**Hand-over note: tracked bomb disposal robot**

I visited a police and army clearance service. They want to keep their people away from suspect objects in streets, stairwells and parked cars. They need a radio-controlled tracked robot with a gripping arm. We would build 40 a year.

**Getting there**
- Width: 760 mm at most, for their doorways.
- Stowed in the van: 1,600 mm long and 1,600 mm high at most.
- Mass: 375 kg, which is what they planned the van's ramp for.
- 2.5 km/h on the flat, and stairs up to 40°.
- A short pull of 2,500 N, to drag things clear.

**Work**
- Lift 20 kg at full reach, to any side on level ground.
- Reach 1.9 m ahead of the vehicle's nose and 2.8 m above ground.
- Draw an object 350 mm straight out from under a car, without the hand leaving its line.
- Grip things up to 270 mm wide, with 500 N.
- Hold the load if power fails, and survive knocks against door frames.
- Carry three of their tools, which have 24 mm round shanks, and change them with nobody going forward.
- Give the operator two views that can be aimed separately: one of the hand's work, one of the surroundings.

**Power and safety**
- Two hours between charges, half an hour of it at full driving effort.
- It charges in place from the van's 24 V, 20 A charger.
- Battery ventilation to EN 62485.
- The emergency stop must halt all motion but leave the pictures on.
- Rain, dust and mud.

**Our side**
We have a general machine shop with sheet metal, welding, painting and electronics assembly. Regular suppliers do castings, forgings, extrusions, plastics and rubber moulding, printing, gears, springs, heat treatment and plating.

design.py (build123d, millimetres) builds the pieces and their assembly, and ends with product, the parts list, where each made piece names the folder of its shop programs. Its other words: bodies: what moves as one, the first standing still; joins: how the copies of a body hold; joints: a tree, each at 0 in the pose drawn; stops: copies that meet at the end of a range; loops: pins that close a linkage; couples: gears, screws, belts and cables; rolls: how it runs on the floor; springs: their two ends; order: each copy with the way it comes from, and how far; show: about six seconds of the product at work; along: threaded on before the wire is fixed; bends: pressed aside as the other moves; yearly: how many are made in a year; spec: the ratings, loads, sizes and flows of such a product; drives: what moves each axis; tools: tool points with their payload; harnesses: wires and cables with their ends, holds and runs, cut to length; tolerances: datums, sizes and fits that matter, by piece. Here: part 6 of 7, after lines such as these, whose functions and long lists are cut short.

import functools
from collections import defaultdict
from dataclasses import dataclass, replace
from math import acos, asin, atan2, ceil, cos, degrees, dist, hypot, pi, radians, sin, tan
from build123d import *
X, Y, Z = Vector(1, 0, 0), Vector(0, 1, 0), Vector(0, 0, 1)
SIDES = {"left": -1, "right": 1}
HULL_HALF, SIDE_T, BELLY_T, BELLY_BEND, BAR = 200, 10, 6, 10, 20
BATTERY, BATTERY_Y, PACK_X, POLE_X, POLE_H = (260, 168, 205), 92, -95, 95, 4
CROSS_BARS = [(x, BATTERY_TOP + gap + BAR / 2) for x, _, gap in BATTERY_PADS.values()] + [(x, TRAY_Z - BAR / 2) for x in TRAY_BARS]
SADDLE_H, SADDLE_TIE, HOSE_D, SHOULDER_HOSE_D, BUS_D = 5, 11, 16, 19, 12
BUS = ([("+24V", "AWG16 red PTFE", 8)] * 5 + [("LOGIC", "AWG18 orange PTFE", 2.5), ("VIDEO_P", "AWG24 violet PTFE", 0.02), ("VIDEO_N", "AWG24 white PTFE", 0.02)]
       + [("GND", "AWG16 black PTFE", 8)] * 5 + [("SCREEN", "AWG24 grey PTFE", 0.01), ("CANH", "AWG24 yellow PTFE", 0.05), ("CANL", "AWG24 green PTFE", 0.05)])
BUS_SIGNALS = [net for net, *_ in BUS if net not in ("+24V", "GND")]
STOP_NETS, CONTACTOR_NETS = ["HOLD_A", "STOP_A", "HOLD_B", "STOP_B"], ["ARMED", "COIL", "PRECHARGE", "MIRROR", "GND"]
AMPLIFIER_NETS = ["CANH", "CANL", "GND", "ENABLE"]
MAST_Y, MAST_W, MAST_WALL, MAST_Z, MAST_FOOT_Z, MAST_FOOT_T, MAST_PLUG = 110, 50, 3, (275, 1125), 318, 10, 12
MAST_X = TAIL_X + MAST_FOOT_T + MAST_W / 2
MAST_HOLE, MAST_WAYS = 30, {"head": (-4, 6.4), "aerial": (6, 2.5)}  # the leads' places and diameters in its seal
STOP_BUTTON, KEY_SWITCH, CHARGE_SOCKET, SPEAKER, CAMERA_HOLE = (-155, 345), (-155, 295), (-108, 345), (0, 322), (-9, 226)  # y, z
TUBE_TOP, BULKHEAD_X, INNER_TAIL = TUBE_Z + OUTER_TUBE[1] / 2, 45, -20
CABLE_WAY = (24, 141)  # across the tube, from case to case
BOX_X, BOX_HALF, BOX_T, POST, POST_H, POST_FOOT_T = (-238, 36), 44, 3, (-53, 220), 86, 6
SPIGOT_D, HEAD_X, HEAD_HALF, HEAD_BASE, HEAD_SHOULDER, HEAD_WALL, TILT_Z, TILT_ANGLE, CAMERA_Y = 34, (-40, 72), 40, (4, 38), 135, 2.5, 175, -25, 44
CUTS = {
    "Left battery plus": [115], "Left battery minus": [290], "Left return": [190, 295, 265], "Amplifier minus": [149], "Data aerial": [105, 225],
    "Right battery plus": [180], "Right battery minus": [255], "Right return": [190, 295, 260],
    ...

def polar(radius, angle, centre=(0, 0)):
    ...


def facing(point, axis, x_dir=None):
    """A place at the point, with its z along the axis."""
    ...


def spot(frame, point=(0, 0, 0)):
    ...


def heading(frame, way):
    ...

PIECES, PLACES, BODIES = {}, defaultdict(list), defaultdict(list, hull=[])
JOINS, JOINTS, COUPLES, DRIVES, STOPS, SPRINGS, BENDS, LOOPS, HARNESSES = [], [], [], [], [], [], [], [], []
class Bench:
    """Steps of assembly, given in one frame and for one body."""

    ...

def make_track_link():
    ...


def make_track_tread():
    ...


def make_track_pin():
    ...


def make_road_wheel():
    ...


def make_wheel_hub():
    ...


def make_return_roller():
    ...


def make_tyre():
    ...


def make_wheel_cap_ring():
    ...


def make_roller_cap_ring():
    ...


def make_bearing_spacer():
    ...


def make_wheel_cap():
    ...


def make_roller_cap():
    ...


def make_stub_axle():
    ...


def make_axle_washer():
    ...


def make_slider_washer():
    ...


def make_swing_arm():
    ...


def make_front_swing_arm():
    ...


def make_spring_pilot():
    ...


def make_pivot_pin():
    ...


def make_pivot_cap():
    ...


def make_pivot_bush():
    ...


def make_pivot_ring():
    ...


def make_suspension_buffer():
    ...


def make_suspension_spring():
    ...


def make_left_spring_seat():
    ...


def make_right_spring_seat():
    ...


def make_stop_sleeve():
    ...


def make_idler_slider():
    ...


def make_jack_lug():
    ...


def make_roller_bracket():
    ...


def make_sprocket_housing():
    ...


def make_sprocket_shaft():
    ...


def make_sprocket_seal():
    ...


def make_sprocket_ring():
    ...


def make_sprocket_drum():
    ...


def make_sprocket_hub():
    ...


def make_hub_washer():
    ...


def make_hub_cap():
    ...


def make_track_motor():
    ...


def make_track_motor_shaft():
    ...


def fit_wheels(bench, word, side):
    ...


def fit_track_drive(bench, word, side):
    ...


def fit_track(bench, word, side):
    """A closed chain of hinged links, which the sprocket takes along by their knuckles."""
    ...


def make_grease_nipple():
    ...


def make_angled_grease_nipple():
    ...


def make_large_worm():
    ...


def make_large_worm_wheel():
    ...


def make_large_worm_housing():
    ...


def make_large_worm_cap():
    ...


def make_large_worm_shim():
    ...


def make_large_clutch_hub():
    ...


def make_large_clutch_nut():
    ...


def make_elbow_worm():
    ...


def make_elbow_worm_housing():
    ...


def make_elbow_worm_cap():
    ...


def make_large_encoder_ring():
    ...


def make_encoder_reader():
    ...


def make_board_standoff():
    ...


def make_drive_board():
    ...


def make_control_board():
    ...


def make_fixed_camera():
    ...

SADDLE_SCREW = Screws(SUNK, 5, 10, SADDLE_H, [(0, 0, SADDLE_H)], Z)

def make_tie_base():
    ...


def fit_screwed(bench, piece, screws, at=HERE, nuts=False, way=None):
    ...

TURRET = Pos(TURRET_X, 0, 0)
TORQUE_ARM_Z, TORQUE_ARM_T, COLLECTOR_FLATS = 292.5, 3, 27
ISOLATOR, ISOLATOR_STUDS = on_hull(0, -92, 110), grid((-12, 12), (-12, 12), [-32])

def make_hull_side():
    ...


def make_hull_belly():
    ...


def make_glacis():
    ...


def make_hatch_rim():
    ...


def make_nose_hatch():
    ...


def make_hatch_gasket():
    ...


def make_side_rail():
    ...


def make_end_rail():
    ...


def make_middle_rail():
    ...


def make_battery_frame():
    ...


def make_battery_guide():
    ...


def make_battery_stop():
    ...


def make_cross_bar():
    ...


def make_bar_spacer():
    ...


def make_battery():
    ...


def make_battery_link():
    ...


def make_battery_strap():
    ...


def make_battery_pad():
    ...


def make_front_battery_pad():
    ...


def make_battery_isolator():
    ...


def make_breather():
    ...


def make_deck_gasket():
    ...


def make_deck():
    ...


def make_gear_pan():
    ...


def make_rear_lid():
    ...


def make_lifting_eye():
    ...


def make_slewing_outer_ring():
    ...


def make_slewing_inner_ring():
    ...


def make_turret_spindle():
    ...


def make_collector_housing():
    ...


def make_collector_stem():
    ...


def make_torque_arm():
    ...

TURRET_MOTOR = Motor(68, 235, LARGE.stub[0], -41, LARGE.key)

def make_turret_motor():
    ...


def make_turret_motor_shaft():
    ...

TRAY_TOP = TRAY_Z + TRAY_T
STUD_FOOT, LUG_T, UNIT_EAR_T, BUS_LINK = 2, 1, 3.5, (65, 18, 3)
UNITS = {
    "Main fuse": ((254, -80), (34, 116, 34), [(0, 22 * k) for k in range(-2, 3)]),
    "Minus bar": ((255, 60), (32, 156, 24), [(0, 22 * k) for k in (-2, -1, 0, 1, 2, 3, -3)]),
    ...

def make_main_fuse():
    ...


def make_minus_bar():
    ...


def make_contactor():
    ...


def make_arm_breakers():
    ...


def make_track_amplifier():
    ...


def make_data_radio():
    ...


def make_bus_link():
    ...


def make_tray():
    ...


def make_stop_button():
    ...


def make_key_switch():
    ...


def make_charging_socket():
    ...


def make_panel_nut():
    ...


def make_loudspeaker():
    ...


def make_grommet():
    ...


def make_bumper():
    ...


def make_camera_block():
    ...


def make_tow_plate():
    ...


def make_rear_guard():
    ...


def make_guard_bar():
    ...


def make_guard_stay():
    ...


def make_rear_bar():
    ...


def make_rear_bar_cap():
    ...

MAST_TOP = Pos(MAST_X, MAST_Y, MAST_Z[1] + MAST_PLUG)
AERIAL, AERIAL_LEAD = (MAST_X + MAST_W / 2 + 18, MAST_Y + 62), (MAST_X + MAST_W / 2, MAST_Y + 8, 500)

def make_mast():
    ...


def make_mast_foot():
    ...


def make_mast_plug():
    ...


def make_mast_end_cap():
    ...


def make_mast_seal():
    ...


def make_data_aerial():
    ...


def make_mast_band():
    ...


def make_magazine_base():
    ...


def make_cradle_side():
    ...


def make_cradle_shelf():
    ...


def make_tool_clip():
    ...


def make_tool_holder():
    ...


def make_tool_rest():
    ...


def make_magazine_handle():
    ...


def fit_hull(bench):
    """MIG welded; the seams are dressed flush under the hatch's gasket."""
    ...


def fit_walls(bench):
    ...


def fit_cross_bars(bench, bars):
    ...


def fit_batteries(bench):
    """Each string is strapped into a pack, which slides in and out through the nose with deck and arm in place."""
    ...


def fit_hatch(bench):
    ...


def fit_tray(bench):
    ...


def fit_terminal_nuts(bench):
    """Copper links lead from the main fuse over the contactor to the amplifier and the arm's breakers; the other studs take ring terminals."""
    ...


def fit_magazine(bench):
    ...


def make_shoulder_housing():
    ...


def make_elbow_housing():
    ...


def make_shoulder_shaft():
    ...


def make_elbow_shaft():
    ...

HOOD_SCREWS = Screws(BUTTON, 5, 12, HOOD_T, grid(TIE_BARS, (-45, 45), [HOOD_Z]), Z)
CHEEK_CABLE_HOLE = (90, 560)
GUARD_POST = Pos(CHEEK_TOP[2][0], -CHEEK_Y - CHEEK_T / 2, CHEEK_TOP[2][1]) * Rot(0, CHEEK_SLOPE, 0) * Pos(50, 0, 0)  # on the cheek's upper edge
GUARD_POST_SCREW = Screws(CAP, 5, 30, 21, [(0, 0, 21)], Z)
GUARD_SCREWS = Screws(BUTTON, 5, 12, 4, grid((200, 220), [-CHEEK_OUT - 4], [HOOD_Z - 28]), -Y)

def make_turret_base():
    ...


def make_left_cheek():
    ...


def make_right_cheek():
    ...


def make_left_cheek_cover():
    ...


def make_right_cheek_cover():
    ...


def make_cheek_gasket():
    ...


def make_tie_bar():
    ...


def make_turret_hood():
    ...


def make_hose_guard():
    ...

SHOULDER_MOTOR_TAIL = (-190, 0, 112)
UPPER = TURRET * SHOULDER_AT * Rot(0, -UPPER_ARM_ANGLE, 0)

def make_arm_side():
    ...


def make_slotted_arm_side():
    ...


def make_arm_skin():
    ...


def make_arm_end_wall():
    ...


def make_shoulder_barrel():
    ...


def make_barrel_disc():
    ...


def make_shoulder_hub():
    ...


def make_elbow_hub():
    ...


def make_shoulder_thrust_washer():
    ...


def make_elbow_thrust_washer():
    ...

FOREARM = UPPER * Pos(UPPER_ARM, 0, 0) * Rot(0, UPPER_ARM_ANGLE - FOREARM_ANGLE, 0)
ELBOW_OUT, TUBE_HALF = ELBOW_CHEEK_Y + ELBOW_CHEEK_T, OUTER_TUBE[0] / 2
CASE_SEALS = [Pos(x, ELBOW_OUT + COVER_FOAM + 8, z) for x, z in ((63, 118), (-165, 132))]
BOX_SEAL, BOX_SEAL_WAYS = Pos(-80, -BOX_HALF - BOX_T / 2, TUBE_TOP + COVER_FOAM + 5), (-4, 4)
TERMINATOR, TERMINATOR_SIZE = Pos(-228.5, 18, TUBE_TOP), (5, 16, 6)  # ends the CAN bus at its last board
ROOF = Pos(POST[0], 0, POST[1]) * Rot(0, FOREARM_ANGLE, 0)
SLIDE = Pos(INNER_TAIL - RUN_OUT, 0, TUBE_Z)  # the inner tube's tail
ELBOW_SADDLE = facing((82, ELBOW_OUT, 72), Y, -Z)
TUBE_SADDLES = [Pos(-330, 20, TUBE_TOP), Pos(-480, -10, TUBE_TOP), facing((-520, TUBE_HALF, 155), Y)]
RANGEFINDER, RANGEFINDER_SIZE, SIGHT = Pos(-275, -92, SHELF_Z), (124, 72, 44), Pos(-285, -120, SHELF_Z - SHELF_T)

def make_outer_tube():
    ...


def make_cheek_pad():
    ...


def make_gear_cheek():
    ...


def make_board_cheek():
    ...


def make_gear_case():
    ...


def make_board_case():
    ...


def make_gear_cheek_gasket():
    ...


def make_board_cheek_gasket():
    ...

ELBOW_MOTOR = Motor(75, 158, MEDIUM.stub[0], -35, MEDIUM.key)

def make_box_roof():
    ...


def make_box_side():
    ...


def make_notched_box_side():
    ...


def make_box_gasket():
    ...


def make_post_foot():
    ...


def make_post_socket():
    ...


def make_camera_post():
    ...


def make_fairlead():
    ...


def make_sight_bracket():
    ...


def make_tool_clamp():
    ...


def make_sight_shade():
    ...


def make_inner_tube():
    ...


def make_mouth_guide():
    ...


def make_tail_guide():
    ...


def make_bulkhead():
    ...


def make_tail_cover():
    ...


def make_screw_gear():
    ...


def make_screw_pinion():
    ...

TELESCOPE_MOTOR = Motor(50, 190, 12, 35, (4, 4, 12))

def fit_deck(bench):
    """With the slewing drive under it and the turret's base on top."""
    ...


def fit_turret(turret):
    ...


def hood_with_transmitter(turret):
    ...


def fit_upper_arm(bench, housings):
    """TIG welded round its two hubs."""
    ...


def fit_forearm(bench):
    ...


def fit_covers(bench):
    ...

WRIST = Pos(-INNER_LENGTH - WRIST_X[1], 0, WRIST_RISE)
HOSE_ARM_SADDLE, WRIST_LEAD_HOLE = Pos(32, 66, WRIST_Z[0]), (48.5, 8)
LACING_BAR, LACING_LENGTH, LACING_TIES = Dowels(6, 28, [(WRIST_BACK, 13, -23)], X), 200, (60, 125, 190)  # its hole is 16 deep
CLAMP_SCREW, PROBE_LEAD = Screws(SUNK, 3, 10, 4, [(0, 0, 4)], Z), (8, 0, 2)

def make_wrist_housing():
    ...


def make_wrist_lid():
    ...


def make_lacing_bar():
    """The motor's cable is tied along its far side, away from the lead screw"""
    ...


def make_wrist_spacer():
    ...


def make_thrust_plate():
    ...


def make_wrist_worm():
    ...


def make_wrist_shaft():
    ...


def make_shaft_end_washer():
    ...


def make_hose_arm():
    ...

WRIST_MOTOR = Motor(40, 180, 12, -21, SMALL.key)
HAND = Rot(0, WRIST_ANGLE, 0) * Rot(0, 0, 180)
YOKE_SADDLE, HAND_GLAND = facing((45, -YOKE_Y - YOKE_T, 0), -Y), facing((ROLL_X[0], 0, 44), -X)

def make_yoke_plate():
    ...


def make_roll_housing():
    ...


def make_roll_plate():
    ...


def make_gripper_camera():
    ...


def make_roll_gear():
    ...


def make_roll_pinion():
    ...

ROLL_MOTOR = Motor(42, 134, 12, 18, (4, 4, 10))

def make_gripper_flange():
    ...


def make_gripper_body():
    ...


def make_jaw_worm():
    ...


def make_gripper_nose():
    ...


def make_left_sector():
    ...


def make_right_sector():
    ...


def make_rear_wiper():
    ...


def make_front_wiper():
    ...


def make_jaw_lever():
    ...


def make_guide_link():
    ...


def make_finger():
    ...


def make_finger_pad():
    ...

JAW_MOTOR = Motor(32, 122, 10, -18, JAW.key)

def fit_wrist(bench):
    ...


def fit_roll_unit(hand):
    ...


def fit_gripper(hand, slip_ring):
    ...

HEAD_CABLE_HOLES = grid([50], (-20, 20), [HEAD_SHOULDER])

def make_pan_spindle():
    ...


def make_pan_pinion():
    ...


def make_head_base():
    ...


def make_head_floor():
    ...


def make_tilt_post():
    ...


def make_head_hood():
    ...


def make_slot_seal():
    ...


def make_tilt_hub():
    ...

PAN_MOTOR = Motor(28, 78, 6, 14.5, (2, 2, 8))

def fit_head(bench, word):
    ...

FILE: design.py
# Rails
#   BATTERY  24 V, two strings of two batteries. Each has 35 mm2 leads (82 A), a 125 A fuse, and one pole of the isolator in its minus.
#            163 A with every motor at its rating, behind a 200 A fuse; 25 A fuse to the charging socket, for 20 A over hours.
#   +24V     behind the contactor: 84 A (132 A peak) to the track amplifier, and two feeders, each behind a self-resetting 40 A breaker:
#            one for drive boards 1 and 2 (39 A with every motor at its rating), one for boards 3 and 4 (40 A).
#            Each arm brake's thin lead has a resettable 0.75 A fuse on its board.
#   LOGIC    24 V, 3.5 A behind a 5 A fuse, through the key switch; each board makes its 12, 5 and 3.3 V from it.
#   VIDEO    a balanced, screened pair, with an isolating transformer on every board.
#   ARMED    24 V through two self-holding relays, each held through one contact of the stop button. It feeds the contactor's coil, the
#            precharge relay and the amplifier's torque-off input. A stop cuts all three, so the motors stop and the brakes fall, and they
#            stay cut until the button is out and the key is turned to reset. The processor reads both relays and the mirror contact.
# Drivers and inputs
#   Track amplifier   both track motors, with brakes and encoders
#   Control board     key switch, stop button, contactor, track amplifier (CAN, enable), radio, rear camera, loudspeaker
#   Drive board 1     turret motor, brake and joint encoder; the mast head's two motors, camera and lamp
#   Drive board 2     shoulder motor, brake and joint encoder; front camera; video transmitter
#   Drive board 3     wrist motor, brake and probe; roll motor and brake; jaw motor, through the slip ring; gripper camera; elbow encoder
#   Drive board 4     elbow motor and brake; telescope motor and brake; the arm head; sight camera; rangefinder
#   Telescope, roll, jaws, pans and tilts have absolute encoders: a port's A is their clock and its B their data.

FINE, LOOSE_WIRES = "AWG26 {} PTFE", 4
FEEDER = [("+24V", 1, "10 mm2 red flex", 40), ("GND", 2, "10 mm2 black flex", 40)]
CORES = {"AWG26": (0.14, 0.9), "AWG24": (0.25, 1), "AWG22": (0.34, 1.2), "AWG20": (0.5, 1.4), "AWG18": (1, 1.7), "AWG16": (1.5, 2)}  # mm2, diameter


def motor_wires(port, gauge, amps, brake=False, pin_amps=8):
    """Net, the board's pin, wire and amps. A heavy port has four pins for each pole."""
    plus, minus, encoder = ((2, 9, 1, 8), (6, 13, 7, 14), (5, 10, 11, 12)) if port[0] == "H" else ((3,), (1,), (2, 5, 4, 6))
    count = ceil(amps / pin_amps)
    rows = [(f"{port}_{pole}", pin, f"AWG{gauge} {colour} PTFE", round(amps / count, 1)) for pole, pins, colour in (("P", plus, "red"), ("N", minus, "blue")) for pin in pins[:count]]
    rows += [(net, pin, FINE.format(colour), 0.02) for net, pin, colour in zip(("+5V", "GND", f"{port}_A", f"{port}_B"), encoder, ("orange", "black", "white", "grey"))]
    return rows + [(f"{port}_FEED", 3, FINE.format("red"), 0.4), (f"{port}_BRAKE", 4, FINE.format("brown"), 0.4)] * brake


def fine_wires(nets, amps=0.05):
    return [(net, pin, FINE.format("black" if net == "GND" else colour), amps)
            for pin, (net, colour) in enumerate(zip(nets, ("orange", "green", "violet", "white", "brown", "grey")), 1)]


def angle_wires(n):
    return fine_wires(("+5V", "GND", f"ANGLE{n}"))


def camera_wires(n):
    return fine_wires(("+12V", "GND", f"CAM{n}_VIDEO", "CAMERA_TX", f"CAM{n}_LAMP"), 0.5)


def place_of(copy):
    piece, number = copy.rsplit("-", 1)
    return PLACES[piece][int(number) - 1]


def last_put(bench):
    return bench.steps[-1]["put"][0]


class Harness:
    """Laid after the bench's last step, with the points of its runs in the bench's frame."""

    def __init__(self, bench, name, after=None):
        self.frame, self.ends, self.holds, self.runs, self.wires, self.cables = bench.frame, {}, {}, [], [], []
        self.cuts = iter(CUTS.get(name, ()))
        HARNESSES.append({"name": name, "after": after or last_put(bench), "ends": self.ends, "holds": self.holds, "runs": self.runs, "wires": self.wires, "cables": self.cables})

    def plug(self, board, *refs, **more):
        self.ends.update({ref: {"board": board, "ref": ref, **more} for ref in refs})

    def end(self, name, copy, point, out, by="lead", row=None, **more):
        """On a unit, in its own frame."""
        own = place_of(copy)
        self.ends[name] = {"on": copy, "by": by, "at": spot(own, point), "out": heading(own, out.normalized()), **({"row": heading(own, row)} if row else {}), **more}

    def ring(self, name, unit, stud, out, **more):
        _, size, terminals = UNITS[unit]
        self.end(name, f"{unit}-1", (*terminals[stud], size[2] + STUD_FOOT), out, "ring M6", Z, **more)

    def tie(self, name, copy, point, along, **more):
        self.holds[name] = {"tie": copy, "at": spot(place_of(copy), point), "along": heading(place_of(copy), along), **more}

    def saddle(self, name, copy, d, **more):
        """d: the bundle's diameter."""
        self.tie(name, copy, (SADDLE_TIE, 0, SADDLE_H + d / 2), X, **more)

    def seal(self, name, copy, along, point=(0, 0, 0)):
        self.holds[name] = {"by": copy, "at": spot(place_of(copy), point), "along": heading(place_of(copy), along)}

    def fork(self, name, point, along):
        self.holds[name] = {"at": spot(self.frame, point), "along": heading(self.frame, along)}

    def run(self, *via, frame=None, **more):
        stops = [[spot(frame or self.frame, item)] if isinstance(item, tuple) else [item, next(self.cuts, 0)] for item in via[:-1]]
        self.runs.append({"via": [*sum(stops, []), via[-1]], **more})

    def connect(self, plug, unit, rows):
        self.wires.extend([net, f"{plug}.{pin}", f"{unit}.{k}", wire, amps] for k, (net, pin, wire, amps) in enumerate(rows, 1))

    def jacket(self, wires, kind="PTFE robot cable"):
        """These wires become the cores of one thin-walled cable."""
        cores, area, least = [], 0, min(CORES[row[3].split()[0]][0] for row in wires)
        for row in wires:
            net, start, end, wire, amps = row
            gauge, colour, _ = wire.split()
            (plug, pin), (unit, far_pin), (mm2, d) = start.split("."), end.split("."), CORES[gauge]
            cores.append([net, pin, far_pin, f"{colour} {mm2} mm2", amps])
            area += d * d
            self.wires.remove(row)
        self.cables.append({"kind": f"{len(cores)}x{least} {kind}", "d": round(1.2 * area ** 0.5 + 0.4, 1), "from": plug, "to": unit, "cores": cores})

    def cable(self, plug, unit, rows):
        self.connect(plug, unit, rows)
        self.jacket(self.wires[-len(rows):])


def lead(bench, name, board, ref, rows, unit, *via, cover=None, **ties):
    """From one socket of a board to one unit; ties: each a saddle and the bundle's diameter. The signals share a cable, and so do the power wires where they are many."""
    harness = Harness(bench, name)
    harness.plug(board, ref, **THREADED)
    harness.end("unit", *unit)
    for hold, saddle in ties.items():
        harness.saddle(hold, *saddle)
    harness.run(ref, *via, "unit", **({"cover": cover} if cover else {}))
    harness.connect(ref, "unit", rows)
    if cover != "twisted":
        signals, power = ([row for row in harness.wires if ("AWG26" in row[3]) == fine] for fine in (True, False))
        for cores in filter(None, (signals, power * (len(power) > LOOSE_WIRES))):
            harness.jacket(cores)
    return harness


THREADED = {"fitted_in_place": True, "keyed": "marker sleeve"}  # the housing goes on once the wires are through

def bus(bench, name, near=None, far=None, feeder=False):
    """near, far: a board and its socket, else the caller gives that end. With a feeder, the power comes from the end of that name."""
    harness = Harness(bench, name)
    harness.ends.update({end: {"board": socket[0], "ref": socket[1], **THREADED} for end, socket in (("near", near), ("far", far)) if socket})
    sources = {"+24V": "feeder.1", "GND": "feeder.2"} if feeder else {}
    harness.wires += [[net, sources.get(net, f"near.{pin}"), f"far.{pin}", wire, amps] for pin, (net, wire, amps) in enumerate(BUS, 1)]
    harness.jacket([row for row in harness.wires if "AWG16" not in row[3]], "screened twisted-pair PTFE robot cable")
    for power in (harness.wires[::2], harness.wires[1::2]):  # two thin cables bend better than one; each has both poles
        harness.jacket(power)
    return harness


def coax(bench, name, radio, aerial, *via, **more):
    harness = Harness(bench, name)
    harness.end("radio", *radio, "SMA", **more)
    harness.end("aerial", *aerial)
    harness.run("radio", *via, "aerial")
    harness.cables.append({"kind": "RG316 coax", "d": 2.5, "from": "radio", "to": "aerial", "amps": 0.3})
    return harness


def through_mast_seal(harness, way):
    harness.seal("wall", "Mast seal-1", Z, (MAST_WAYS[way][0], 0, -BELLY_T / 2))


def fit_saddles(bench, places):
    return [fit_screwed(bench, "Tie saddle", SADDLE_SCREW, at) for at in places]


def stick_base(bench, unit, at, way=None):
    return bench.put("Tie base", at * Pos(-SADDLE_TIE, 0, 0), way or heading(at, Z), 20, glue=unit)


def wire_supply(bench):
    bases = [stick_base(bench, f"Track motor-{n}", facing((480, side * 60, 235), Y * -side)) for n, side in enumerate(SIDES.values(), 1)]
    fit_tray(bench)
    panel, mast = (stick_base(bench, f"{unit}-1", Pos(x, y, TRAY_TOP + UNITS[unit][1][2])) for unit, x, y in (("Track amplifier", 470, -100), ("Data radio", 455, 132)))
    for n, (word, plus, minus, y, fan) in enumerate((("Left", 2, 2, 112, -0.4), ("Right", 4, 5, 145, 0.4))):
        front, back, (upper, lower) = f"Battery-{2 * n + 1}", f"Battery-{2 * n + 2}", ISOLATOR_STUDS[1 - n::2]
        harness = Harness(bench, f"{word} battery plus")
        harness.end("pole", back, (POLE_X, 0, BATTERY[2] + POLE_H), X - Y * n, "ring M6", Z)
        harness.ring("fuse", "Main fuse", plus, -X)
        harness.run("pole", "fuse")
        harness.connect("pole", "fuse", [(f"{word} string +", 1, "35 mm2 red silicone", 82)])
        harness = Harness(bench, f"{word} battery minus")
        harness.end("pole", front, (-POLE_X, 0, BATTERY[2] + POLE_H), -X, "ring M6", Z)
        harness.end("isolator", "Battery isolator-1", lower, Y if n == 0 else X, "ring M6", -Z)
        harness.run("pole", (-440, -60, 310) if n == 0 else (-490, 110, 255), "isolator")
        harness.connect("pole", "isolator", [(f"{word} string -", 1, "35 mm2 black silicone", 82)])
        ties = [stick_base(bench, bar, place_of(bar) * Pos(0, y, BAR / 2)) for bar in ("Cross bar-3", "Cross bar-4")]
        harness = Harness(bench, f"{word} return")
        harness.end("isolator", "Battery isolator-1", upper, -X - Y * fan, "ring M6", -Z)
        harness.ring("bar", "Minus bar", minus, -X)
        for k, base in enumerate(ties, 1):
            harness.saddle(f"tie {k}", base, 10.2)
        harness.run("isolator", "tie 1", "tie 2", "bar")
        harness.connect("isolator", "bar", [("GND", 1, "35 mm2 black silicone", 82)])

    harness = Harness(bench, "Amplifier minus")
    harness.ring("amplifier", "Track amplifier", 2, -X, mm2=50)  # tube lugs 50-6
    harness.ring("bar", "Minus bar", 6, X, mm2=50)
    harness.run("amplifier", "bar")
    harness.connect("amplifier", "bar", [("GND", 1, "50 mm2 black silicone", 84)])

    for n, (word, side) in enumerate(SIDES.items(), 1):
        harness = Harness(bench, f"{word.title()} track motor")
        harness.end("motor", f"Track motor-{n}", (-145, 0, -160), X)
        harness.end("power", "Track amplifier-1", (55, 26 + 24 * side, 22), X, "ferrule", Y, pitch=12)
        harness.end("signal", "Track amplifier-1", (55, 2 + 24 * side, 22), X, "Micro-Fit 2x3", Y, keyed="marker sleeve")
        harness.saddle("tie", bases[n - 1], 13)
        harness.run("motor", "tie", (560, 25 * side - 35, 255), (570, 24 * side - 52, 300), "power")
        harness.run("tie", (550, 25 * side - 35, 262), (555, 24 * side - 76, 300), "signal")
        harness.connect("motor", "power", [(f"{word} +", 1, "16 mm2 red flex", 42), (f"{word} -", 2, "16 mm2 blue flex", 42)])
        harness.cable("motor", "signal", [(net, pin + 2, *wire) for net, pin, *wire in fine_wires(("+5V", "GND", f"{word} A", f"{word} B", "+24V", f"{word} brake"), 0.6)])

    harness = Harness(bench, "Rear panel")
    harness.plug("Control board-1", "J1", "J2", keyed="marker sleeve")
    for name, copy in (("stop", "Stop button-1"), ("key", "Key switch-1"), ("charger", "Charging socket-1")):
        harness.end(name, copy, (0, 0, -40), -Z, "ferrule", X, pitch=8 if name == "charger" else 5)
        harness.run(name, "tie")
    harness.saddle("tie", panel, 7)
    harness.fork("fork", (385, -70, 362), Y - X)
    harness.run("tie", "fork")
    for name, unit, stud in (("logic fuse", "Main fuse", 1), ("charging fuse", "Main fuse", 3), ("logic minus", "Minus bar", 1), ("charging minus", "Minus bar", 3)):
        harness.ring(name, unit, stud, X)
        harness.run("fork", name)
    harness.run("fork", "J1")
    harness.run("fork", "J2")
    harness.wires += [["KEY", "logic fuse.1", "key.1", "AWG18 orange PTFE", 5], ["LOGIC", "key.2", "J1.1", "AWG18 orange PTFE", 5],
                      ["GND", "J1.2", "logic minus.1", "AWG18 black PTFE", 5], ["RESET", "key.3", "J2.5", "AWG20 blue PTFE", 0.02],
                      ["CHARGE", "charging fuse.1", "charger.1", "AWG12 red PTFE", 20], ["GND", "charger.2", "charging minus.1", "AWG12 black PTFE", 20]]
    harness.wires += [[net, f"J2.{pin}", f"stop.{pin}", "AWG20 yellow PTFE", 0.01] for pin, net in enumerate(STOP_NETS, 1)]
    harness.jacket(harness.wires[-len(STOP_NETS):])

    harness = Harness(bench, "Bus feed")
    harness.plug("Drive board-1", "J1", keyed="marker sleeve")
    harness.plug("Control board-1", "J4")
    harness.ring("fuse", "Arm breakers", 2, X + Y * 2)
    harness.ring("bar", "Minus bar", 4, X)
    for name in ("J4", "fuse", "bar"):
        harness.run("J1", name)
    sources = {"+24V": "fuse.1", "GND": "bar.1"} | {net: f"J4.{pin}" for pin, net in enumerate(BUS_SIGNALS, 1)}
    harness.wires += [[net.replace("SCREEN", "GND>SCREEN"), sources[net], f"J1.{pin}", wire, amps] for pin, (net, wire, amps) in enumerate(BUS, 1)]

    control = "Control board-1"
    lead(bench, "Contactor coil", control, "J3", [(net, pin, wire.replace("AWG26", "AWG22"), amps) for net, pin, wire, amps in fine_wires(CONTACTOR_NETS, 0.3)],
         ("Contactor-1", (28, 14, 20), X), (385, -90, 312), (395, -20, 315), (408, 15, 330))
    lead(bench, "Amplifier CAN", control, "J5", fine_wires(AMPLIFIER_NETS), ("Track amplifier-1", (-10, 56, 34), Z, "JST PH 4", X), cover="twisted")
    lead(bench, "Radio", control, "J6", fine_wires(("+12V", "GND", "RADIO_TX", "RADIO_RX", "AUDIO", "GND"), 0.5), ("Data radio-1", (0, -16, 32), -Y, "JST PH 6", X), cover="twisted")
    lead(bench, "Rear camera", control, "J7", camera_wires(1), ("Fixed camera-1", (0, 0, 22), -X), (545, 20, 325), (570, 0, 260), (595, *CAMERA_HOLE))
    lead(bench, "Loudspeaker", control, "J8", fine_wires(("SPEAKER", "GND"), 0.5), ("Loudspeaker-1", (0, 0, 0), -Z), (540, 40, 340), (590, *SPEAKER), cover="twisted")
    through_mast_seal(coax(bench, "Data aerial", ("Data radio-1", (38, 0, 26), X), ("Data aerial-1", AERIAL_LEAD, -X),
                           "wall", (MAST_X, MAST_Y + 12, 370), (MAST_X - 6, MAST_Y + 12, 470), **THREADED), "aerial")
    fit_terminal_nuts(bench)
    return mast


def wire_deck(bench, base, saddles):
    """All that hangs on the deck is tied to the deck, and unplugs under the rear lid."""
    lead(bench, "Turret motor", "Drive board-1", "J3", motor_wires("H1", 16, 15, True), ("Turret motor-1", (0, 0, TURRET_MOTOR.length), Z), (290, 20, 370), (200, -60, 358), cover="braid")
    lead(bench, "Turret encoder", "Drive board-1", "J7", angle_wires(1), ("Encoder reader-1", (17, 0, 5), X), (330, 80, 365), (180, 90, 362), "tie", (-150, 105, 388), tie=(base, 3))
    harness = bus(bench, "Turret feed", ("Drive board-1", "J2"))  # the bus and the forearm's feeder go up through the collector
    harness.end("far", "Collector stem-1", (6, 0, TORQUE_ARM_Z - 2), -Z)
    harness.saddle("deck", saddles[0], BUS_D, after=saddles[0])
    harness.run("near", (300, 125, 365), (200, 40, 360), (150, 20, 360), "deck", (-45, 0, 340), (-65, 0, 295), (-120, 0, 240), "far", cover="ties")
    pair = {"by": "SB50", "at": [215, -12, 362], "row": Y}
    harness = Harness(bench, "Collector feeder")
    harness.end("far", "Collector stem-1", (-7, 0, TORQUE_ARM_Z - 2), -Z, row=Y)
    harness.ends["plug"] = pair | {"out": -X, "mates": "Forearm feeder.plug"}
    harness.saddle("deck", saddles[1], 12, after=saddles[1])
    harness.run("plug", "deck", (-32, 0, 335), (-50, 0, 275), (-120, 0, 212), "far", cover="ties")
    harness.connect("plug", "far", FEEDER)
    harness = Harness(bench, "Forearm feeder")
    harness.ends["plug"] = pair | {"out": X, "mates": "Collector feeder.plug"}
    harness.ring("breaker", "Arm breakers", 0, Y - X)
    harness.ring("bar", "Minus bar", 0, X)
    harness.run("plug", "breaker")
    harness.run("plug", (298, 8, 343), "bar")
    harness.wires += [[net, f"{name}.1", f"plug.{pin}", wire, amps] for name, (net, pin, wire, amps) in zip(("breaker", "bar"), FEEDER)]


def wire_turret(bench, left):
    board, (x, z), hood = "Drive board-2", CHEEK_CABLE_HOLE, hood_with_transmitter(bench)
    harness = bus(bench, "Turret bus", far=(board, "J2"))
    harness.end("near", "Collector housing-1", (*polar(36, 30), 525), Vector(*polar(1, 30)))
    harness.run("near", (x - 5, 60, z), (x - 5, 120, z + 7), (70, 160, 610), "far", cover="braid")
    lead(bench, "Front camera", board, "J9", camera_wires(1), ("Fixed camera-2", (0, 0, 5), -X), (40, 140, 695), (100, 135, 620), (x + 9, 100, z + 6), (x + 2, -100, z + 9), (75, -110, 598),
         "tie", (-100, -101, 578), tie=(left[1], 4))
    lead(bench, "Video transmitter", board, "J10", fine_wires(("+12V", "GND", "CAM2_VIDEO"), 0.9), ("Video transmitter-1", (0, 6, 0), -Z),
         (70, 130, 685), (105, 125, 610), (x + 11, 95, z), (120, 35, 555))
    coax(bench, "Video aerial", ("Video transmitter-1", (0, -5, 0), -Z), ("Video aerial-1", (0, 0, 0), Y), (140, -15, 535))
    harness = bus(bench, "Arm bus", (board, "J1"), ("Drive board-3", "J1"), feeder=True)
    harness.end("feeder", "Collector housing-1", (*polar(36, -20), 505), Vector(*polar(1, -20)))
    harness.saddle("hood", left[2], BUS_D)
    harness.saddle("cheek", left[0], SHOULDER_HOSE_D)
    harness.run("near", (-20, 165, 590), (x - 8, 115, z - 6), (x - 8, 40, z - 8), (65, -55, 545), "hood")
    harness.run("feeder", (80, -40, 520), (55, -70, 545), "hood", cover="braid")
    harness.run("hood", (-85, -70, 552), (-115, -70, 588), (-85, -70, 622), "cheek", cover="braid")
    bench.fit(hood, "turret hood", Z, 340)
    bench.screw(HOOD_SCREWS)
    return harness


def wire_head(bench, word, number, board, base, *via):
    """Four thin cables twist in the pan spindle; camera and lamp hang on loops from the hood."""
    harness, head = Harness(bench, f"{word} head", base), place_of(f"Head hood-{number}")
    harness.plug(board, "J5", "J6", "J9", **THREADED)
    harness.saddle("tie", base, MAST_WAYS["head"][1])
    inside = {**THREADED, "after": f"Tilt motor-{number}"}
    harness.tie("post", f"Tilt post-{number}", (-26, 13, 80), Z, after=inside["after"])
    harness.end("pan", f"Pan motor-{number}", (0, 0, PAN_MOTOR.length), Z, "JST PH 6", Y, **inside)
    harness.end("tilt", f"Tilt motor-{number}", (0, 14.5, 110), Y, "JST PH 6", Z, **inside)
    harness.end("camera", f"Zoom camera-{number}", (36, -CAMERA_Y - 20, 0), X, "M5 4", **THREADED)
    harness.end("lamp", f"Head lamp-{number}", (32, CAMERA_Y + 24, 0), X, "M5 3", **THREADED)
    for ref in ("J5", "J6", "J9"):
        harness.run(ref, "tie")
    harness.run("tie", *[p if isinstance(p, str) else tuple(spot(head.inverse() * bench.frame, p)) for p in via], (0, 0, -25), (0, 0, 42), "post", frame=head)
    harness.run("post", (-10, 28, 120), (25, 15, 122), "pan", frame=head)
    harness.run("post", "tilt")
    for name, (x, y, _) in zip(("camera", "lamp"), HEAD_CABLE_HOLES):
        harness.seal(f"{name} seal", f"Lead grommet-{2 * number - (y < 0)}", Z, (0, 0, -1))
        harness.run("post", (-15, 28, 102), (25, 26, 100), (x + 4, y / 2 + 10, 112), f"{name} seal", frame=head)
        harness.run(f"{name} seal", (75, 1.4 * y, 185), (65, 3 * y, 205), name, frame=head)
    supply, _, _, _, lamp = rows = camera_wires(1)
    harness.cable("J5", "pan", motor_wires("L1", 26, 0.5))
    harness.cable("J6", "tilt", motor_wires("L2", 26, 0.5))
    harness.cable("J9", "camera", rows[:4])
    harness.cable("J9", "lamp", [supply, lamp])
    return harness


def wire_arm(bench, harness, saddles, cheek_saddle):
    """The shoulder's hose winds onto the barrel; the elbow has a free loop."""
    saddles = saddles + fit_saddles(bench.on(FOREARM, "forearm"), [ELBOW_SADDLE])
    for name, copy, d in zip(("barrel", "crossover", "root", "arm", "elbow"), saddles, [SHOULDER_HOSE_D] + 4 * [BUS_D]):
        harness.saddle(name, copy, d)
    harness.seal("seal", bench.put("Case cable seal", FOREARM * CASE_SEALS[0], Y, body="forearm", glue="Board cheek gasket-1"), X)
    harness.run("cheek", (120, -70, 626), (235, -70, 638), (286, -70, 695), (245, -70, 752), (150, -70, 793), (-20, -70, 812), "barrel", cover="conduit 14")
    harness.run("barrel", (-250, -40, 778), (-250, 40, 778), "crossover", cover="braid")
    harness.run("crossover", "root", (170, 55, 0), (250, 35, 0), (480, 35, 0), (560, 55, 0), "arm", frame=UPPER, cover="braid")
    harness.run("arm", (-60, 82, -115), (50, 84, -75), "elbow", (84, 84, 108), "seal", (-10, 118, 122), (-110, 122, 118), "far", frame=FOREARM, cover="braid")
    x, z = CHEEK_CABLE_HOLE
    lead(bench.on(TURRET), "Shoulder motor", "Drive board-2", "J4", motor_wires("H2", 16, 22, True), ("Shoulder motor-1", SHOULDER_MOTOR_TAIL, -X),
         (60, 160, 570), (x + 5, 110, z - 7), (x + 5, -105, z - 2), (118, -130, 535), cover="braid")
    lead(bench.on(TURRET), "Shoulder encoder", "Drive board-2", "J7", angle_wires(1), ("Encoder reader-2", (9, -15, 5), -Y),
         (-50, 135, 670), (-80, 115, 628), "tie", (-230, 118, 650), tie=(cheek_saddle, 3))


def wire_forearm(bench):
    case, box, (x, z) = "Drive board-3", "Drive board-4", CABLE_WAY
    saddles = fit_saddles(bench, TUBE_SADDLES)
    box_seal = bench.put("Box cable seal", BOX_SEAL, glue=bench.put("Box gasket", glue="Outer tube-1"))
    case_seal = bench.put("Case cable seal", CASE_SEALS[1], Y, glue="Board cheek gasket-1")
    bases = [stick_base(bench, "Outer tube-1", Pos(-22, side * 28, TUBE_TOP)) for side in SIDES.values()]
    bases.append(stick_base(bench, "Gear cheek-1", facing((62, -ELBOW_OUT, 158), -Y, X + Z * 0.5), [Y * -6, Z * 60 - X * 30]))
    terminator = bench.put("Bus terminator", TERMINATOR, glue="Outer tube-1")
    lead(bench, "Bus end", box, "J1", [(net, pin, wire, amps) for pin, (net, wire, amps) in enumerate(BUS, 1) if net.startswith("CAN")],
         (terminator, (0, 0, TERMINATOR_SIZE[2]), Z, "lead", Y), (-222, 8, 222), cover="twisted")
    harness = bus(bench, "Forearm bus", (case, "J2"), (box, "J2"))
    harness.run("near", (0, 120, 110), (x, 100, z - 3), (x, 50, z), (x - 6, 28, 165), (-5, 24, 192), (-75, 18, 212), "far", cover="ties")
    lead(bench, "Elbow motor", box, "J3", motor_wires("H1", 16, 16, True), ("Elbow motor-1", (0, 0, ELBOW_MOTOR.length), Z),
         (-150, 10, 220), (-85, -24, 205), "box", (x - 6, -32, 162), (x, -50, z + 2), (x, -76, z), "case", (120, -85, 185), (172, -100, 160),
         cover="braid", box=(bases[0], 6), case=(bases[2], 6))
    lead(bench, "Telescope motor", box, "J4", motor_wires("H2", 16, 8, True), ("Telescope motor-1", (*polar(TELESCOPE_MOTOR.d / 2, 50), 32), X + Y),
         (-95, 34, 212), "box", (12, 33, 168), (12, 35, 130), cover="ties", box=(bases[1], 4))
    lead(bench, "Elbow encoder", case, "J8", angle_wires(2), ("Encoder reader-3", (9, 15, 5), Y), (-80, 105, 125), (-82, 100, 60))
    sights = (lead(bench, "Rangefinder", box, "J8", angle_wires(2), ("Rangefinder-1", (RANGEFINDER_SIZE[0] / 2 + 16, 15, 24), X),
                   (-120, -18, 200), (-84, -25, 180), "seal", (-100, -65, 174), (-150, -75, 160)),
              lead(bench, "Sight camera", box, "J10", camera_wires(2)[:4], ("Sight camera-1", (70, 0, -34), X), (-105, -5, 198), (-76, -25, 180), "seal", (-95, -72, 168), (-160, -95, 125)))
    for harness, way in zip(sights, BOX_SEAL_WAYS):
        harness.seal("seal", box_seal, Y, (way, 0, 0))

    hand = WRIST_FRAME * HAND
    saddles += fit_saddles(Bench(WRIST_FRAME, "inner tube", bench.steps), [HOSE_ARM_SADDLE]) + fit_saddles(Bench(hand, "hand", bench.steps), [YOKE_SADDLE])
    harness = Harness(bench, "Wrist")  # a rolling loop of hose follows the telescope
    harness.plug(case, "J3", "J4", "J5", "J7", "J9", **THREADED)
    for name, copy, d in zip(("tube", "turn", "side", "wrist", "yoke"), saddles, (10, 10, HOSE_D, HOSE_D, 8)):
        harness.saddle(name, copy, d)
    harness.end("tilt", "Wrist motor-1", (0, 0, WRIST_MOTOR.length), Z, "Micro-Fit 2x5", Y, after="Wrist probe-1", **THREADED)
    harness.end("probe", "Wrist probe-1", (6, 0, 4), X, "M5 3", Y, after="Wrist probe-1", **THREADED)
    harness.end("roll", "Roll motor-1", (0, -ROLL_MOTOR.d / 2, ROLL_MOTOR.length - 8), -Y - Z)
    harness.end("slip ring", "Slip ring stator-1", (0, 31, 12), Z, "JST PA 6", X, after="Slip ring stator-1", **THREADED)
    harness.end("camera", "Gripper camera-1", (-20, 0, 11), -X)
    harness.fork("fork", (-141, 91, 130), X + Y * 0.5)
    harness.seal("seal", case_seal, X)
    for ref in ("J3", "J4", "J5", "J7", "J9"):
        harness.run(ref, "fork")
    harness.run("fork", "seal", (-250, 55, 178), "tube", "turn", (-540, 5, 182), (-565, 40, 178), (-545, 61, 158), "side", cover="braid")
    harness.run("side", (-358, 63, 155), (-310, 64, 112), (-358, 66, 70), (-615, 66, 70), "wrist", cover="conduit 12")
    harness.seal("wrist gland", "Wrist gland-1", Z, (0, 0, 5))
    harness.seal("hand gland", "Hand gland-1", Z, (0, 0, 5))
    harness.seal("clip", "Lead clip-1", Y, PROBE_LEAD)
    for k, z in enumerate(LACING_TIES, 1):
        harness.tie(f"bar {k}", "Lacing bar-1", (*polar(LACING_BAR.d / 2 + 2.4, -30), z), Z, after="Wrist probe-1")
    harness.run("wrist", (10, 75, -35), (35, 75, 0), "wrist gland", (55, 6, 8), (80, 2, 6), "bar 1", "bar 2", "bar 3", (300, 12, -36), "tilt", frame=WRIST_FRAME)
    harness.run("wrist", (10, 80, -35), (40, 70, 15), (56, 45, 27), (58, 24, 27), "clip", (58, 6, 60), (56, -10, 57), "probe", frame=WRIST_FRAME)
    harness.run("wrist", (0, 75, -55), (5, 75, -10), (-20, 55, 5), "yoke", frame=WRIST_FRAME, cover="braid")
    harness.run("yoke", (100, -46, 30), (122, -14, 66), "camera", frame=hand)
    harness.run("yoke", (100, -48, 25), (92, -20, 44), "hand gland", (156, 0, 43), "slip ring", frame=hand)
    harness.run("yoke", (100, -48, 25), (104, -20, 52), (100, 30, 50), (55, 60, 42), "roll", frame=hand)
    jaw = motor_wires("L1", 22, 2.5)
    for ref, name, rows in (("J3", "tilt", motor_wires("H1", 20, 7, True, 5)), ("J4", "roll", motor_wires("H2", 20, 3.4, True)), ("J5", "slip ring", jaw),
                            ("J7", "probe", angle_wires(1)), ("J9", "camera", camera_wires(1))):
        harness.cable(ref, name, rows)

    harness = Harness(bench, "Jaw motor")
    harness.end("slip ring", "Slip ring rotor-1", (0, 20, 2.1), -Z)
    harness.end("motor", "Jaw motor-1", (0, JAW_MOTOR.d / 2, JAW_MOTOR.length - 12), Y, "JST PA 6", X)
    harness.run("slip ring", "motor")
    harness.connect("slip ring", "motor", [(net, pin, wire, amps) for pin, (net, _, wire, amps) in enumerate(jaw, 1)])


# ---------------------------------------------------------------- assembly

line = Bench()


WRIST_FRAME = FOREARM * SLIDE * WRIST
ARM_HEAD = FOREARM * ROOF * Pos(0, 0, POST_H)


fit_hull(line)
fit_walls(line)
fit_cross_bars(line, CROSS_BARS[2:])
for word, side in SIDES.items():
    fit_wheels(line, word, side)
for word, side in SIDES.items():
    fit_track_drive(line, word, side)
    fit_track(line, word, side)
fit_batteries(line)
mast_base = wire_supply(line)
wire_deck(line, *fit_deck(line))
fit_hatch(line)
fit_head(line.on(MAST_TOP), "mast")
through_mast_seal(wire_head(line, "Mast", 1, "Drive board-1", mast_base, "wall", (MAST_X, MAST_Y - 3, 370)), "head")
turret_line, forearm_line = line.on(TURRET, "turret"), line.on(FOREARM, "forearm")
shoulder_housings, cheek_saddles = fit_turret(turret_line)
arm_bus = wire_turret(turret_line, cheek_saddles[0])
fit_magazine(line)
fit_screwed(turret_line, "Hose guard", GUARD_SCREWS, way=Z)
turret_line.screw(GUARD_POST_SCREW.at(GUARD_POST))
arm_saddles = fit_upper_arm(line, shoulder_housings)
fit_forearm(line)
fit_wrist(line.on(WRIST_FRAME, "inner tube"))
fit_gripper(line.on(WRIST_FRAME * HAND, "hand"), fit_roll_unit(line.on(WRIST_FRAME * HAND, "hand")))
wire_arm(line, arm_bus, arm_saddles, cheek_saddles[1][0])
wire_forearm(forearm_line)
head_base = stick_base(forearm_line, "Outer tube-1", Pos(-72, -4, TUBE_TOP))
fit_covers(line)
fit_head(line.on(ARM_HEAD, "forearm"), "arm")
wire_head(forearm_line, "Arm", 2, "Drive board-4", head_base, (-48, -2, 195))

if __name__ == "__main__":
    assembly = Compound(children=[
        *[at * make_hull_belly() for at in PLACES["Hull belly"]],  # Hull belly
        *[at * make_battery_frame() for at in PLACES["Battery frame"]],  # Battery frame
        *[at * make_hull_side() for at in PLACES["Hull side"]],  # Hull side
        *[at * make_jack_lug() for at in PLACES["Jack lug"]],  # Jack lug
        *[at * make_hatch_rim() for at in PLACES["Hatch rim"]],  # Hatch rim
        *[at * make_battery_guide() for at in PLACES["Battery guide"]],  # Battery guide
        *[at * make_side_rail() for at in PLACES["Side rail"]],  # Side rail
        *[at * make_glacis() for at in PLACES["Glacis"]],  # Glacis
        *[at * make_end_rail() for at in PLACES["End rail"]],  # End rail
        *[at * make_middle_rail() for at in PLACES["Middle rail"]],  # Middle rail
        *[at * make_bumper() for at in PLACES["Bumper"]],  # Bumper
        *[at * make_tow_plate() for at in PLACES["Tow plate"]],  # Tow plate
        *[at * make_rear_bar() for at in PLACES["Rear bar"]],  # Rear bar
        *[at * make_rear_guard() for at in PLACES["Rear guard"]],  # Rear guard
        *[at * make_guard_bar() for at in PLACES["Guard bar"]],  # Guard bar
        *[at * make_guard_stay() for at in PLACES["Guard stay"]],  # Guard stay
        *[at * make_rear_bar_cap() for at in PLACES["Rear bar cap"]],  # Rear bar cap
        *[at * make_camera_block() for at in PLACES["Camera block"]],  # Camera block
        *[at * make_mast() for at in PLACES["Mast"]],  # Mast
        *[at * make_mast_foot() for at in PLACES["Mast foot"]],  # Mast foot
        *[at * make_mast_plug() for at in PLACES["Mast plug"]],  # Mast plug
        *[at * make_bar_spacer() for at in PLACES["Bar spacer"]],  # Bar spacer
        *[at * make_cross_bar() for at in PLACES["Cross bar"]],  # Cross bar
        *[at * make_idler_slider() for at in PLACES["Idler slider"]],  # Idler slider
        *[at * make_stub_axle() for at in PLACES["Stub axle"]],  # Stub axle
        *[at * make_roller_bracket() for at in PLACES["Roller bracket"]],  # Roller bracket
        *[at * make_stop_sleeve() for at in PLACES["Stop sleeve"]],  # Stop sleeve
        *[at * make_pivot_pin() for at in PLACES["Pivot pin"]],  # Pivot pin
        *[at * make_swing_arm() for at in PLACES["Swing arm"]],  # Swing arm
        *[at * make_front_swing_arm() for at in PLACES["Front swing arm"]],  # Front swing arm
        *[at * make_spring_pilot() for at in PLACES["Spring pilot"]],  # Spring pilot
        *[at * make_pivot_cap() for at in PLACES["Pivot cap"]],  # Pivot cap
        *[at * make_suspension_spring() for at in PLACES["Suspension spring"]],  # Suspension spring
        *[at * make_left_spring_seat() for at in PLACES["Left spring seat"]],  # Left spring seat
        *[at * make_right_spring_seat() for at in PLACES["Right spring seat"]],  # Right spring seat
        *[at * make_road_wheel() for at in PLACES["Road wheel"]],  # Road wheel
        *[at * make_tyre() for at in PLACES["Tyre"]],  # Tyre
        *[at * make_wheel_hub() for at in PLACES["Wheel hub"]],  # Wheel hub
        *[at * make_bearing_spacer() for at in PLACES["Bearing spacer"]],  # Bearing spacer
        *[at * make_wheel_cap() for at in PLACES["Wheel cap"]],  # Wheel cap
        *[at * make_return_roller() for at in PLACES["Return roller"]],  # Return roller
        *[at * make_roller_cap() for at in PLACES["Roller cap"]],  # Roller cap
        *[at * make_sprocket_housing() for at in PLACES["Sprocket housing"]],  # Sprocket housing
        *[at * make_sprocket_shaft() for at in PLACES["Sprocket shaft"]],  # Sprocket shaft
        *[at * make_sprocket_hub() for at in PLACES["Sprocket hub"]],  # Sprocket hub
        *[at * make_sprocket_drum() for at in PLACES["Sprocket drum"]],  # Sprocket drum
        *[at * make_sprocket_ring() for at in PLACES["Sprocket ring"]],  # Sprocket ring
        *[at * make_hub_washer() for at in PLACES["Hub washer"]],  # Hub washer
        *[at * make_hub_cap() for at in PLACES["Hub cap"]],  # Hub cap
        *[at * make_track_link() for at in PLACES["Track link"]],  # Track link
        *[at * make_track_tread() for at in PLACES["Track tread"]],  # Track tread
        *[at * make_battery_pad() for at in PLACES["Battery pad"]],  # Battery pad
        *[at * make_battery_stop() for at in PLACES["Battery stop"]],  # Battery stop
        *[at * make_tray() for at in PLACES["Tray"]],  # Tray
        *[at * make_drive_board() for at in PLACES["Drive board"]],  # Drive board
        *[at * make_control_board() for at in PLACES["Control board"]],  # Control board
        *[at * make_bus_link() for at in PLACES["Bus link"]],  # Bus link
        *[at * make_deck() for at in PLACES["Deck"]],  # Deck
        *[at * make_large_worm_housing() for at in PLACES["Large worm housing"]],  # Large worm housing
        *[at * make_turret_spindle() for at in PLACES["Turret spindle"]],  # Turret spindle
        *[at * make_turret_base() for at in PLACES["Turret base"]],  # Turret base
        *[at * make_large_worm() for at in PLACES["Large worm"]],  # Large worm
        *[at * make_large_worm_cap() for at in PLACES["Large worm cap"]],  # Large worm cap
        *[at * make_gear_pan() for at in PLACES["Gear pan"]],  # Gear pan
        *[at * make_torque_arm() for at in PLACES["Torque arm"]],  # Torque arm
        *[at * make_deck_gasket() for at in PLACES["Deck gasket"]],  # Deck gasket
        *[at * make_nose_hatch() for at in PLACES["Nose hatch"]],  # Nose hatch
        *[at * make_hatch_gasket() for at in PLACES["Hatch gasket"]],  # Hatch gasket
        *[at * make_head_base() for at in PLACES["Head base"]],  # Head base
        *[at * make_tilt_post() for at in PLACES["Tilt post"]],  # Tilt post
        *[at * make_pan_pinion() for at in PLACES["Pan pinion"]],  # Pan pinion
        *[at * make_pan_spindle() for at in PLACES["Pan spindle"]],  # Pan spindle
        *[at * make_head_hood() for at in PLACES["Head hood"]],  # Head hood
        *[at * make_head_floor() for at in PLACES["Head floor"]],  # Head floor
        *[at * make_slot_seal() for at in PLACES["Slot seal"]],  # Slot seal
        *[at * make_tilt_hub() for at in PLACES["Tilt hub"]],  # Tilt hub
        *[at * make_left_cheek() for at in PLACES["Left cheek"]],  # Left cheek
        *[at * make_cheek_gasket() for at in PLACES["Cheek gasket"]],  # Cheek gasket
        *[at * make_shoulder_housing() for at in PLACES["Shoulder housing"]],  # Shoulder housing
        *[at * make_tie_bar() for at in PLACES["Tie bar"]],  # Tie bar
        *[at * make_right_cheek() for at in PLACES["Right cheek"]],  # Right cheek
        *[at * make_turret_hood() for at in PLACES["Turret hood"]],  # Turret hood
        *[at * make_hose_guard() for at in PLACES["Hose guard"]],  # Hose guard
        *[at * make_rear_lid() for at in PLACES["Rear lid"]],  # Rear lid
        *[at * make_magazine_base() for at in PLACES["Magazine base"]],  # Magazine base
        *[at * make_cradle_side() for at in PLACES["Cradle side"]],  # Cradle side
        *[at * make_cradle_shelf() for at in PLACES["Cradle shelf"]],  # Cradle shelf
        *[at * make_magazine_handle() for at in PLACES["Magazine handle"]],  # Magazine handle
        *[at * make_tool_rest() for at in PLACES["Tool rest"]],  # Tool rest
        *[at * make_tool_clip() for at in PLACES["Tool clip"]],  # Tool clip
        *[at * make_tool_holder() for at in PLACES["Tool holder"]],  # Tool holder
        *[at * make_shoulder_hub() for at in PLACES["Shoulder hub"]],  # Shoulder hub
        *[at * make_barrel_disc() for at in PLACES["Barrel disc"]],  # Barrel disc
        *[at * make_shoulder_barrel() for at in PLACES["Shoulder barrel"]],  # Shoulder barrel
        *[at * make_arm_side() for at in PLACES["Arm side"]],  # Arm side
        *[at * make_slotted_arm_side() for at in PLACES["Slotted arm side"]],  # Slotted arm side
        *[at * make_elbow_hub() for at in PLACES["Elbow hub"]],  # Elbow hub
        *[at * make_arm_end_wall() for at in PLACES["Arm end wall"]],  # Arm end wall
        *[at * make_arm_skin() for at in PLACES["Arm skin"]],  # Arm skin
        *[at * make_shoulder_thrust_washer() for at in PLACES["Shoulder thrust washer"]],  # Shoulder thrust washer
        *[at * make_elbow_thrust_washer() for at in PLACES["Elbow thrust washer"]],  # Elbow thrust washer
        *[at * make_shoulder_shaft() for at in PLACES["Shoulder shaft"]],  # Shoulder shaft
        *[at * make_outer_tube() for at in PLACES["Outer tube"]],  # Outer tube
        *[at * make_cheek_pad() for at in PLACES["Cheek pad"]],  # Cheek pad
        *[at * make_tail_guide() for at in PLACES["Tail guide"]],  # Tail guide
        *[at * make_inner_tube() for at in PLACES["Inner tube"]],  # Inner tube
        *[at * make_mouth_guide() for at in PLACES["Mouth guide"]],  # Mouth guide
        *[at * make_bulkhead() for at in PLACES["Bulkhead"]],  # Bulkhead
        *[at * make_screw_gear() for at in PLACES["Screw gear"]],  # Screw gear
        *[at * make_screw_pinion() for at in PLACES["Screw pinion"]],  # Screw pinion
        *[at * make_tail_cover() for at in PLACES["Tail cover"]],  # Tail cover
        *[at * make_shaft_end_washer() for at in PLACES["Shaft end washer"]],  # Shaft end washer
        *[at * make_gear_cheek() for at in PLACES["Gear cheek"]],  # Gear cheek
        *[at * make_gear_cheek_gasket() for at in PLACES["Gear cheek gasket"]],  # Gear cheek gasket
        *[at * make_elbow_housing() for at in PLACES["Elbow housing"]],  # Elbow housing
        *[at * make_elbow_worm_housing() for at in PLACES["Elbow worm housing"]],  # Elbow worm housing
        *[at * make_board_cheek() for at in PLACES["Board cheek"]],  # Board cheek
        *[at * make_board_cheek_gasket() for at in PLACES["Board cheek gasket"]],  # Board cheek gasket
        *[at * make_sight_bracket() for at in PLACES["Sight bracket"]],  # Sight bracket
        *[at * make_tool_clamp() for at in PLACES["Tool clamp"]],  # Tool clamp
        *[at * make_sight_shade() for at in PLACES["Sight shade"]],  # Sight shade
        *[at * make_elbow_shaft() for at in PLACES["Elbow shaft"]],  # Elbow shaft
        *[at * make_elbow_worm() for at in PLACES["Elbow worm"]],  # Elbow worm
        *[at * make_elbow_worm_cap() for at in PLACES["Elbow worm cap"]],  # Elbow worm cap
        *[at * make_wrist_housing() for at in PLACES["Wrist housing"]],  # Wrist housing
        *[at * make_wrist_shaft() for at in PLACES["Wrist shaft"]],  # Wrist shaft
        *[at * make_wrist_worm() for at in PLACES["Wrist worm"]],  # Wrist worm
        *[at * make_thrust_plate() for at in PLACES["Thrust plate"]],  # Thrust plate
        *[at * make_lacing_bar() for at in PLACES["Lacing bar"]],  # Lacing bar
        *[at * make_wrist_spacer() for at in PLACES["Wrist spacer"]],  # Wrist spacer
        *[at * make_wrist_lid() for at in PLACES["Wrist lid"]],  # Wrist lid
        *[at * make_hose_arm() for at in PLACES["Hose arm"]],  # Hose arm
        *[at * make_yoke_plate() for at in PLACES["Yoke plate"]],  # Yoke plate
        *[at * make_roll_housing() for at in PLACES["Roll housing"]],  # Roll housing
        *[at * make_roll_pinion() for at in PLACES["Roll pinion"]],  # Roll pinion

        *[at * make_roll_plate() for at in PLACES["Roll plate"]],  # Roll plate
        *[at * make_roll_gear() for at in PLACES["Roll gear"]],  # Roll gear
        *[at * make_gripper_flange() for at in PLACES["Gripper flange"]],  # Gripper flange
        *[at * make_gripper_body() for at in PLACES["Gripper body"]],  # Gripper body
        *[at * make_jaw_worm() for at in PLACES["Jaw worm"]],  # Jaw worm
        *[at * make_gripper_nose() for at in PLACES["Gripper nose"]],  # Gripper nose
        *[at * make_rear_wiper() for at in PLACES["Rear wiper"]],  # Rear wiper
        *[at * make_front_wiper() for at in PLACES["Front wiper"]],  # Front wiper
        *[at * make_left_sector() for at in PLACES["Left sector"]],  # Left sector
        *[at * make_jaw_lever() for at in PLACES["Jaw lever"]],  # Jaw lever
        *[at * make_guide_link() for at in PLACES["Guide link"]],  # Guide link
        *[at * make_finger() for at in PLACES["Finger"]],  # Finger
        *[at * make_finger_pad() for at in PLACES["Finger pad"]],  # Finger pad
        *[at * make_right_sector() for at in PLACES["Right sector"]],  # Right sector
        *[at * make_box_gasket() for at in PLACES["Box gasket"]],  # Box gasket
        *[at * make_left_cheek_cover() for at in PLACES["Left cheek cover"]],  # Left cheek cover
        *[at * make_right_cheek_cover() for at in PLACES["Right cheek cover"]],  # Right cheek cover
        *[at * make_gear_case() for at in PLACES["Gear case"]],  # Gear case
        *[at * make_fairlead() for at in PLACES["Fairlead"]],  # Fairlead
        *[at * make_board_case() for at in PLACES["Board case"]],  # Board case
        *[at * make_box_roof() for at in PLACES["Box roof"]],  # Box roof
        *[at * make_notched_box_side() for at in PLACES["Notched box side"]],  # Notched box side
        *[at * make_box_side() for at in PLACES["Box side"]],  # Box side
        *[at * make_post_foot() for at in PLACES["Post foot"]],  # Post foot
        *[at * make_post_socket() for at in PLACES["Post socket"]],  # Post socket
        *[at * make_camera_post() for at in PLACES["Camera post"]],  # Camera post
        *[at * make_breather() for at in PLACES["Breather"]],  # Breather
        *[at * make_stop_button() for at in PLACES["Stop button"]],  # Stop button
        *[at * make_panel_nut() for at in PLACES["Panel nut"]],  # Panel nut
        *[at * make_key_switch() for at in PLACES["Key switch"]],  # Key switch
        *[at * make_charging_socket() for at in PLACES["Charging socket"]],  # Charging socket
        *[at * make_loudspeaker() for at in PLACES["Loudspeaker"]],  # Loudspeaker
        *[at * make_grommet() for at in PLACES["Grommet"]],  # Grommet
        *[at * make_fixed_camera() for at in PLACES["Fixed camera"]],  # Fixed camera
        *[at * make_gripper_camera() for at in PLACES["Gripper camera"]],  # Gripper camera
        *[at * make_data_aerial() for at in PLACES["Data aerial"]],  # Data aerial
        *[at * make_mast_band() for at in PLACES["Mast band"]],  # Mast band
        *[at * make_mast_end_cap() for at in PLACES["Mast end cap"]],  # Mast end cap
        *[at * make_mast_seal() for at in PLACES["Mast seal"]],  # Mast seal
        *[at * make_slider_washer() for at in PLACES["Slider washer"]],  # Slider washer
        *[at * make_pivot_ring() for at in PLACES["Pivot ring"]],  # Pivot ring
        *[at * make_pivot_bush() for at in PLACES["Pivot bush"]],  # Pivot bush
        *[at * make_suspension_buffer() for at in PLACES["Suspension buffer"]],  # Suspension buffer
        *[at * make_axle_washer() for at in PLACES["Axle washer"]],  # Axle washer
        *[at * make_wheel_cap_ring() for at in PLACES["Wheel cap ring"]],  # Wheel cap ring
        *[at * make_roller_cap_ring() for at in PLACES["Roller cap ring"]],  # Roller cap ring
        *[at * make_track_motor() for at in PLACES["Track motor"]],  # Track motor
        *[at * make_track_motor_shaft() for at in PLACES["Track motor shaft"]],  # Track motor shaft
        *[at * make_sprocket_seal() for at in PLACES["Sprocket seal"]],  # Sprocket seal
        *[at * make_track_pin() for at in PLACES["Track pin"]],  # Track pin
        *[at * make_front_battery_pad() for at in PLACES["Front battery pad"]],  # Front battery pad
        *[at * make_battery_isolator() for at in PLACES["Battery isolator"]],  # Battery isolator
        *[at * make_battery() for at in PLACES["Battery"]],  # Battery
        *[at * make_battery_strap() for at in PLACES["Battery strap"]],  # Battery strap
        *[at * make_battery_link() for at in PLACES["Battery link"]],  # Battery link
        *[at * make_tie_base() for at in PLACES["Tie base"]],  # Tie base
        *[at * make_main_fuse() for at in PLACES["Main fuse"]],  # Main fuse
        *[at * make_minus_bar() for at in PLACES["Minus bar"]],  # Minus bar
        *[at * make_contactor() for at in PLACES["Contactor"]],  # Contactor
        *[at * make_arm_breakers() for at in PLACES["Arm breakers"]],  # Arm breakers
        *[at * make_track_amplifier() for at in PLACES["Track amplifier"]],  # Track amplifier
        *[at * make_data_radio() for at in PLACES["Data radio"]],  # Data radio
        *[at * make_board_standoff() for at in PLACES["Board standoff"]],  # Board standoff
        *[at * make_angled_grease_nipple() for at in PLACES["Angled grease nipple"]],  # Angled grease nipple
        *[at * make_slewing_outer_ring() for at in PLACES["Slewing outer ring"]],  # Slewing outer ring
        *[at * make_slewing_inner_ring() for at in PLACES["Slewing inner ring"]],  # Slewing inner ring
        *[at * make_large_encoder_ring() for at in PLACES["Large encoder ring"]],  # Large encoder ring
        *[at * make_encoder_reader() for at in PLACES["Encoder reader"]],  # Encoder reader
        *[at * make_large_clutch_hub() for at in PLACES["Large clutch hub"]],  # Large clutch hub
        *[at * make_large_worm_wheel() for at in PLACES["Large worm wheel"]],  # Large worm wheel
        *[at * make_large_clutch_nut() for at in PLACES["Large clutch nut"]],  # Large clutch nut
        *[at * make_turret_motor() for at in PLACES["Turret motor"]],  # Turret motor
        *[at * make_turret_motor_shaft() for at in PLACES["Turret motor shaft"]],  # Turret motor shaft
        *[at * make_large_worm_shim() for at in PLACES["Large worm shim"]],  # Large worm shim
        *[at * make_grease_nipple() for at in PLACES["Grease nipple"]],  # Grease nipple
        *[at * make_collector_housing() for at in PLACES["Collector housing"]],  # Collector housing
        *[at * make_collector_stem() for at in PLACES["Collector stem"]],  # Collector stem
        *[at * make_lifting_eye() for at in PLACES["Lifting eye"]],  # Lifting eye
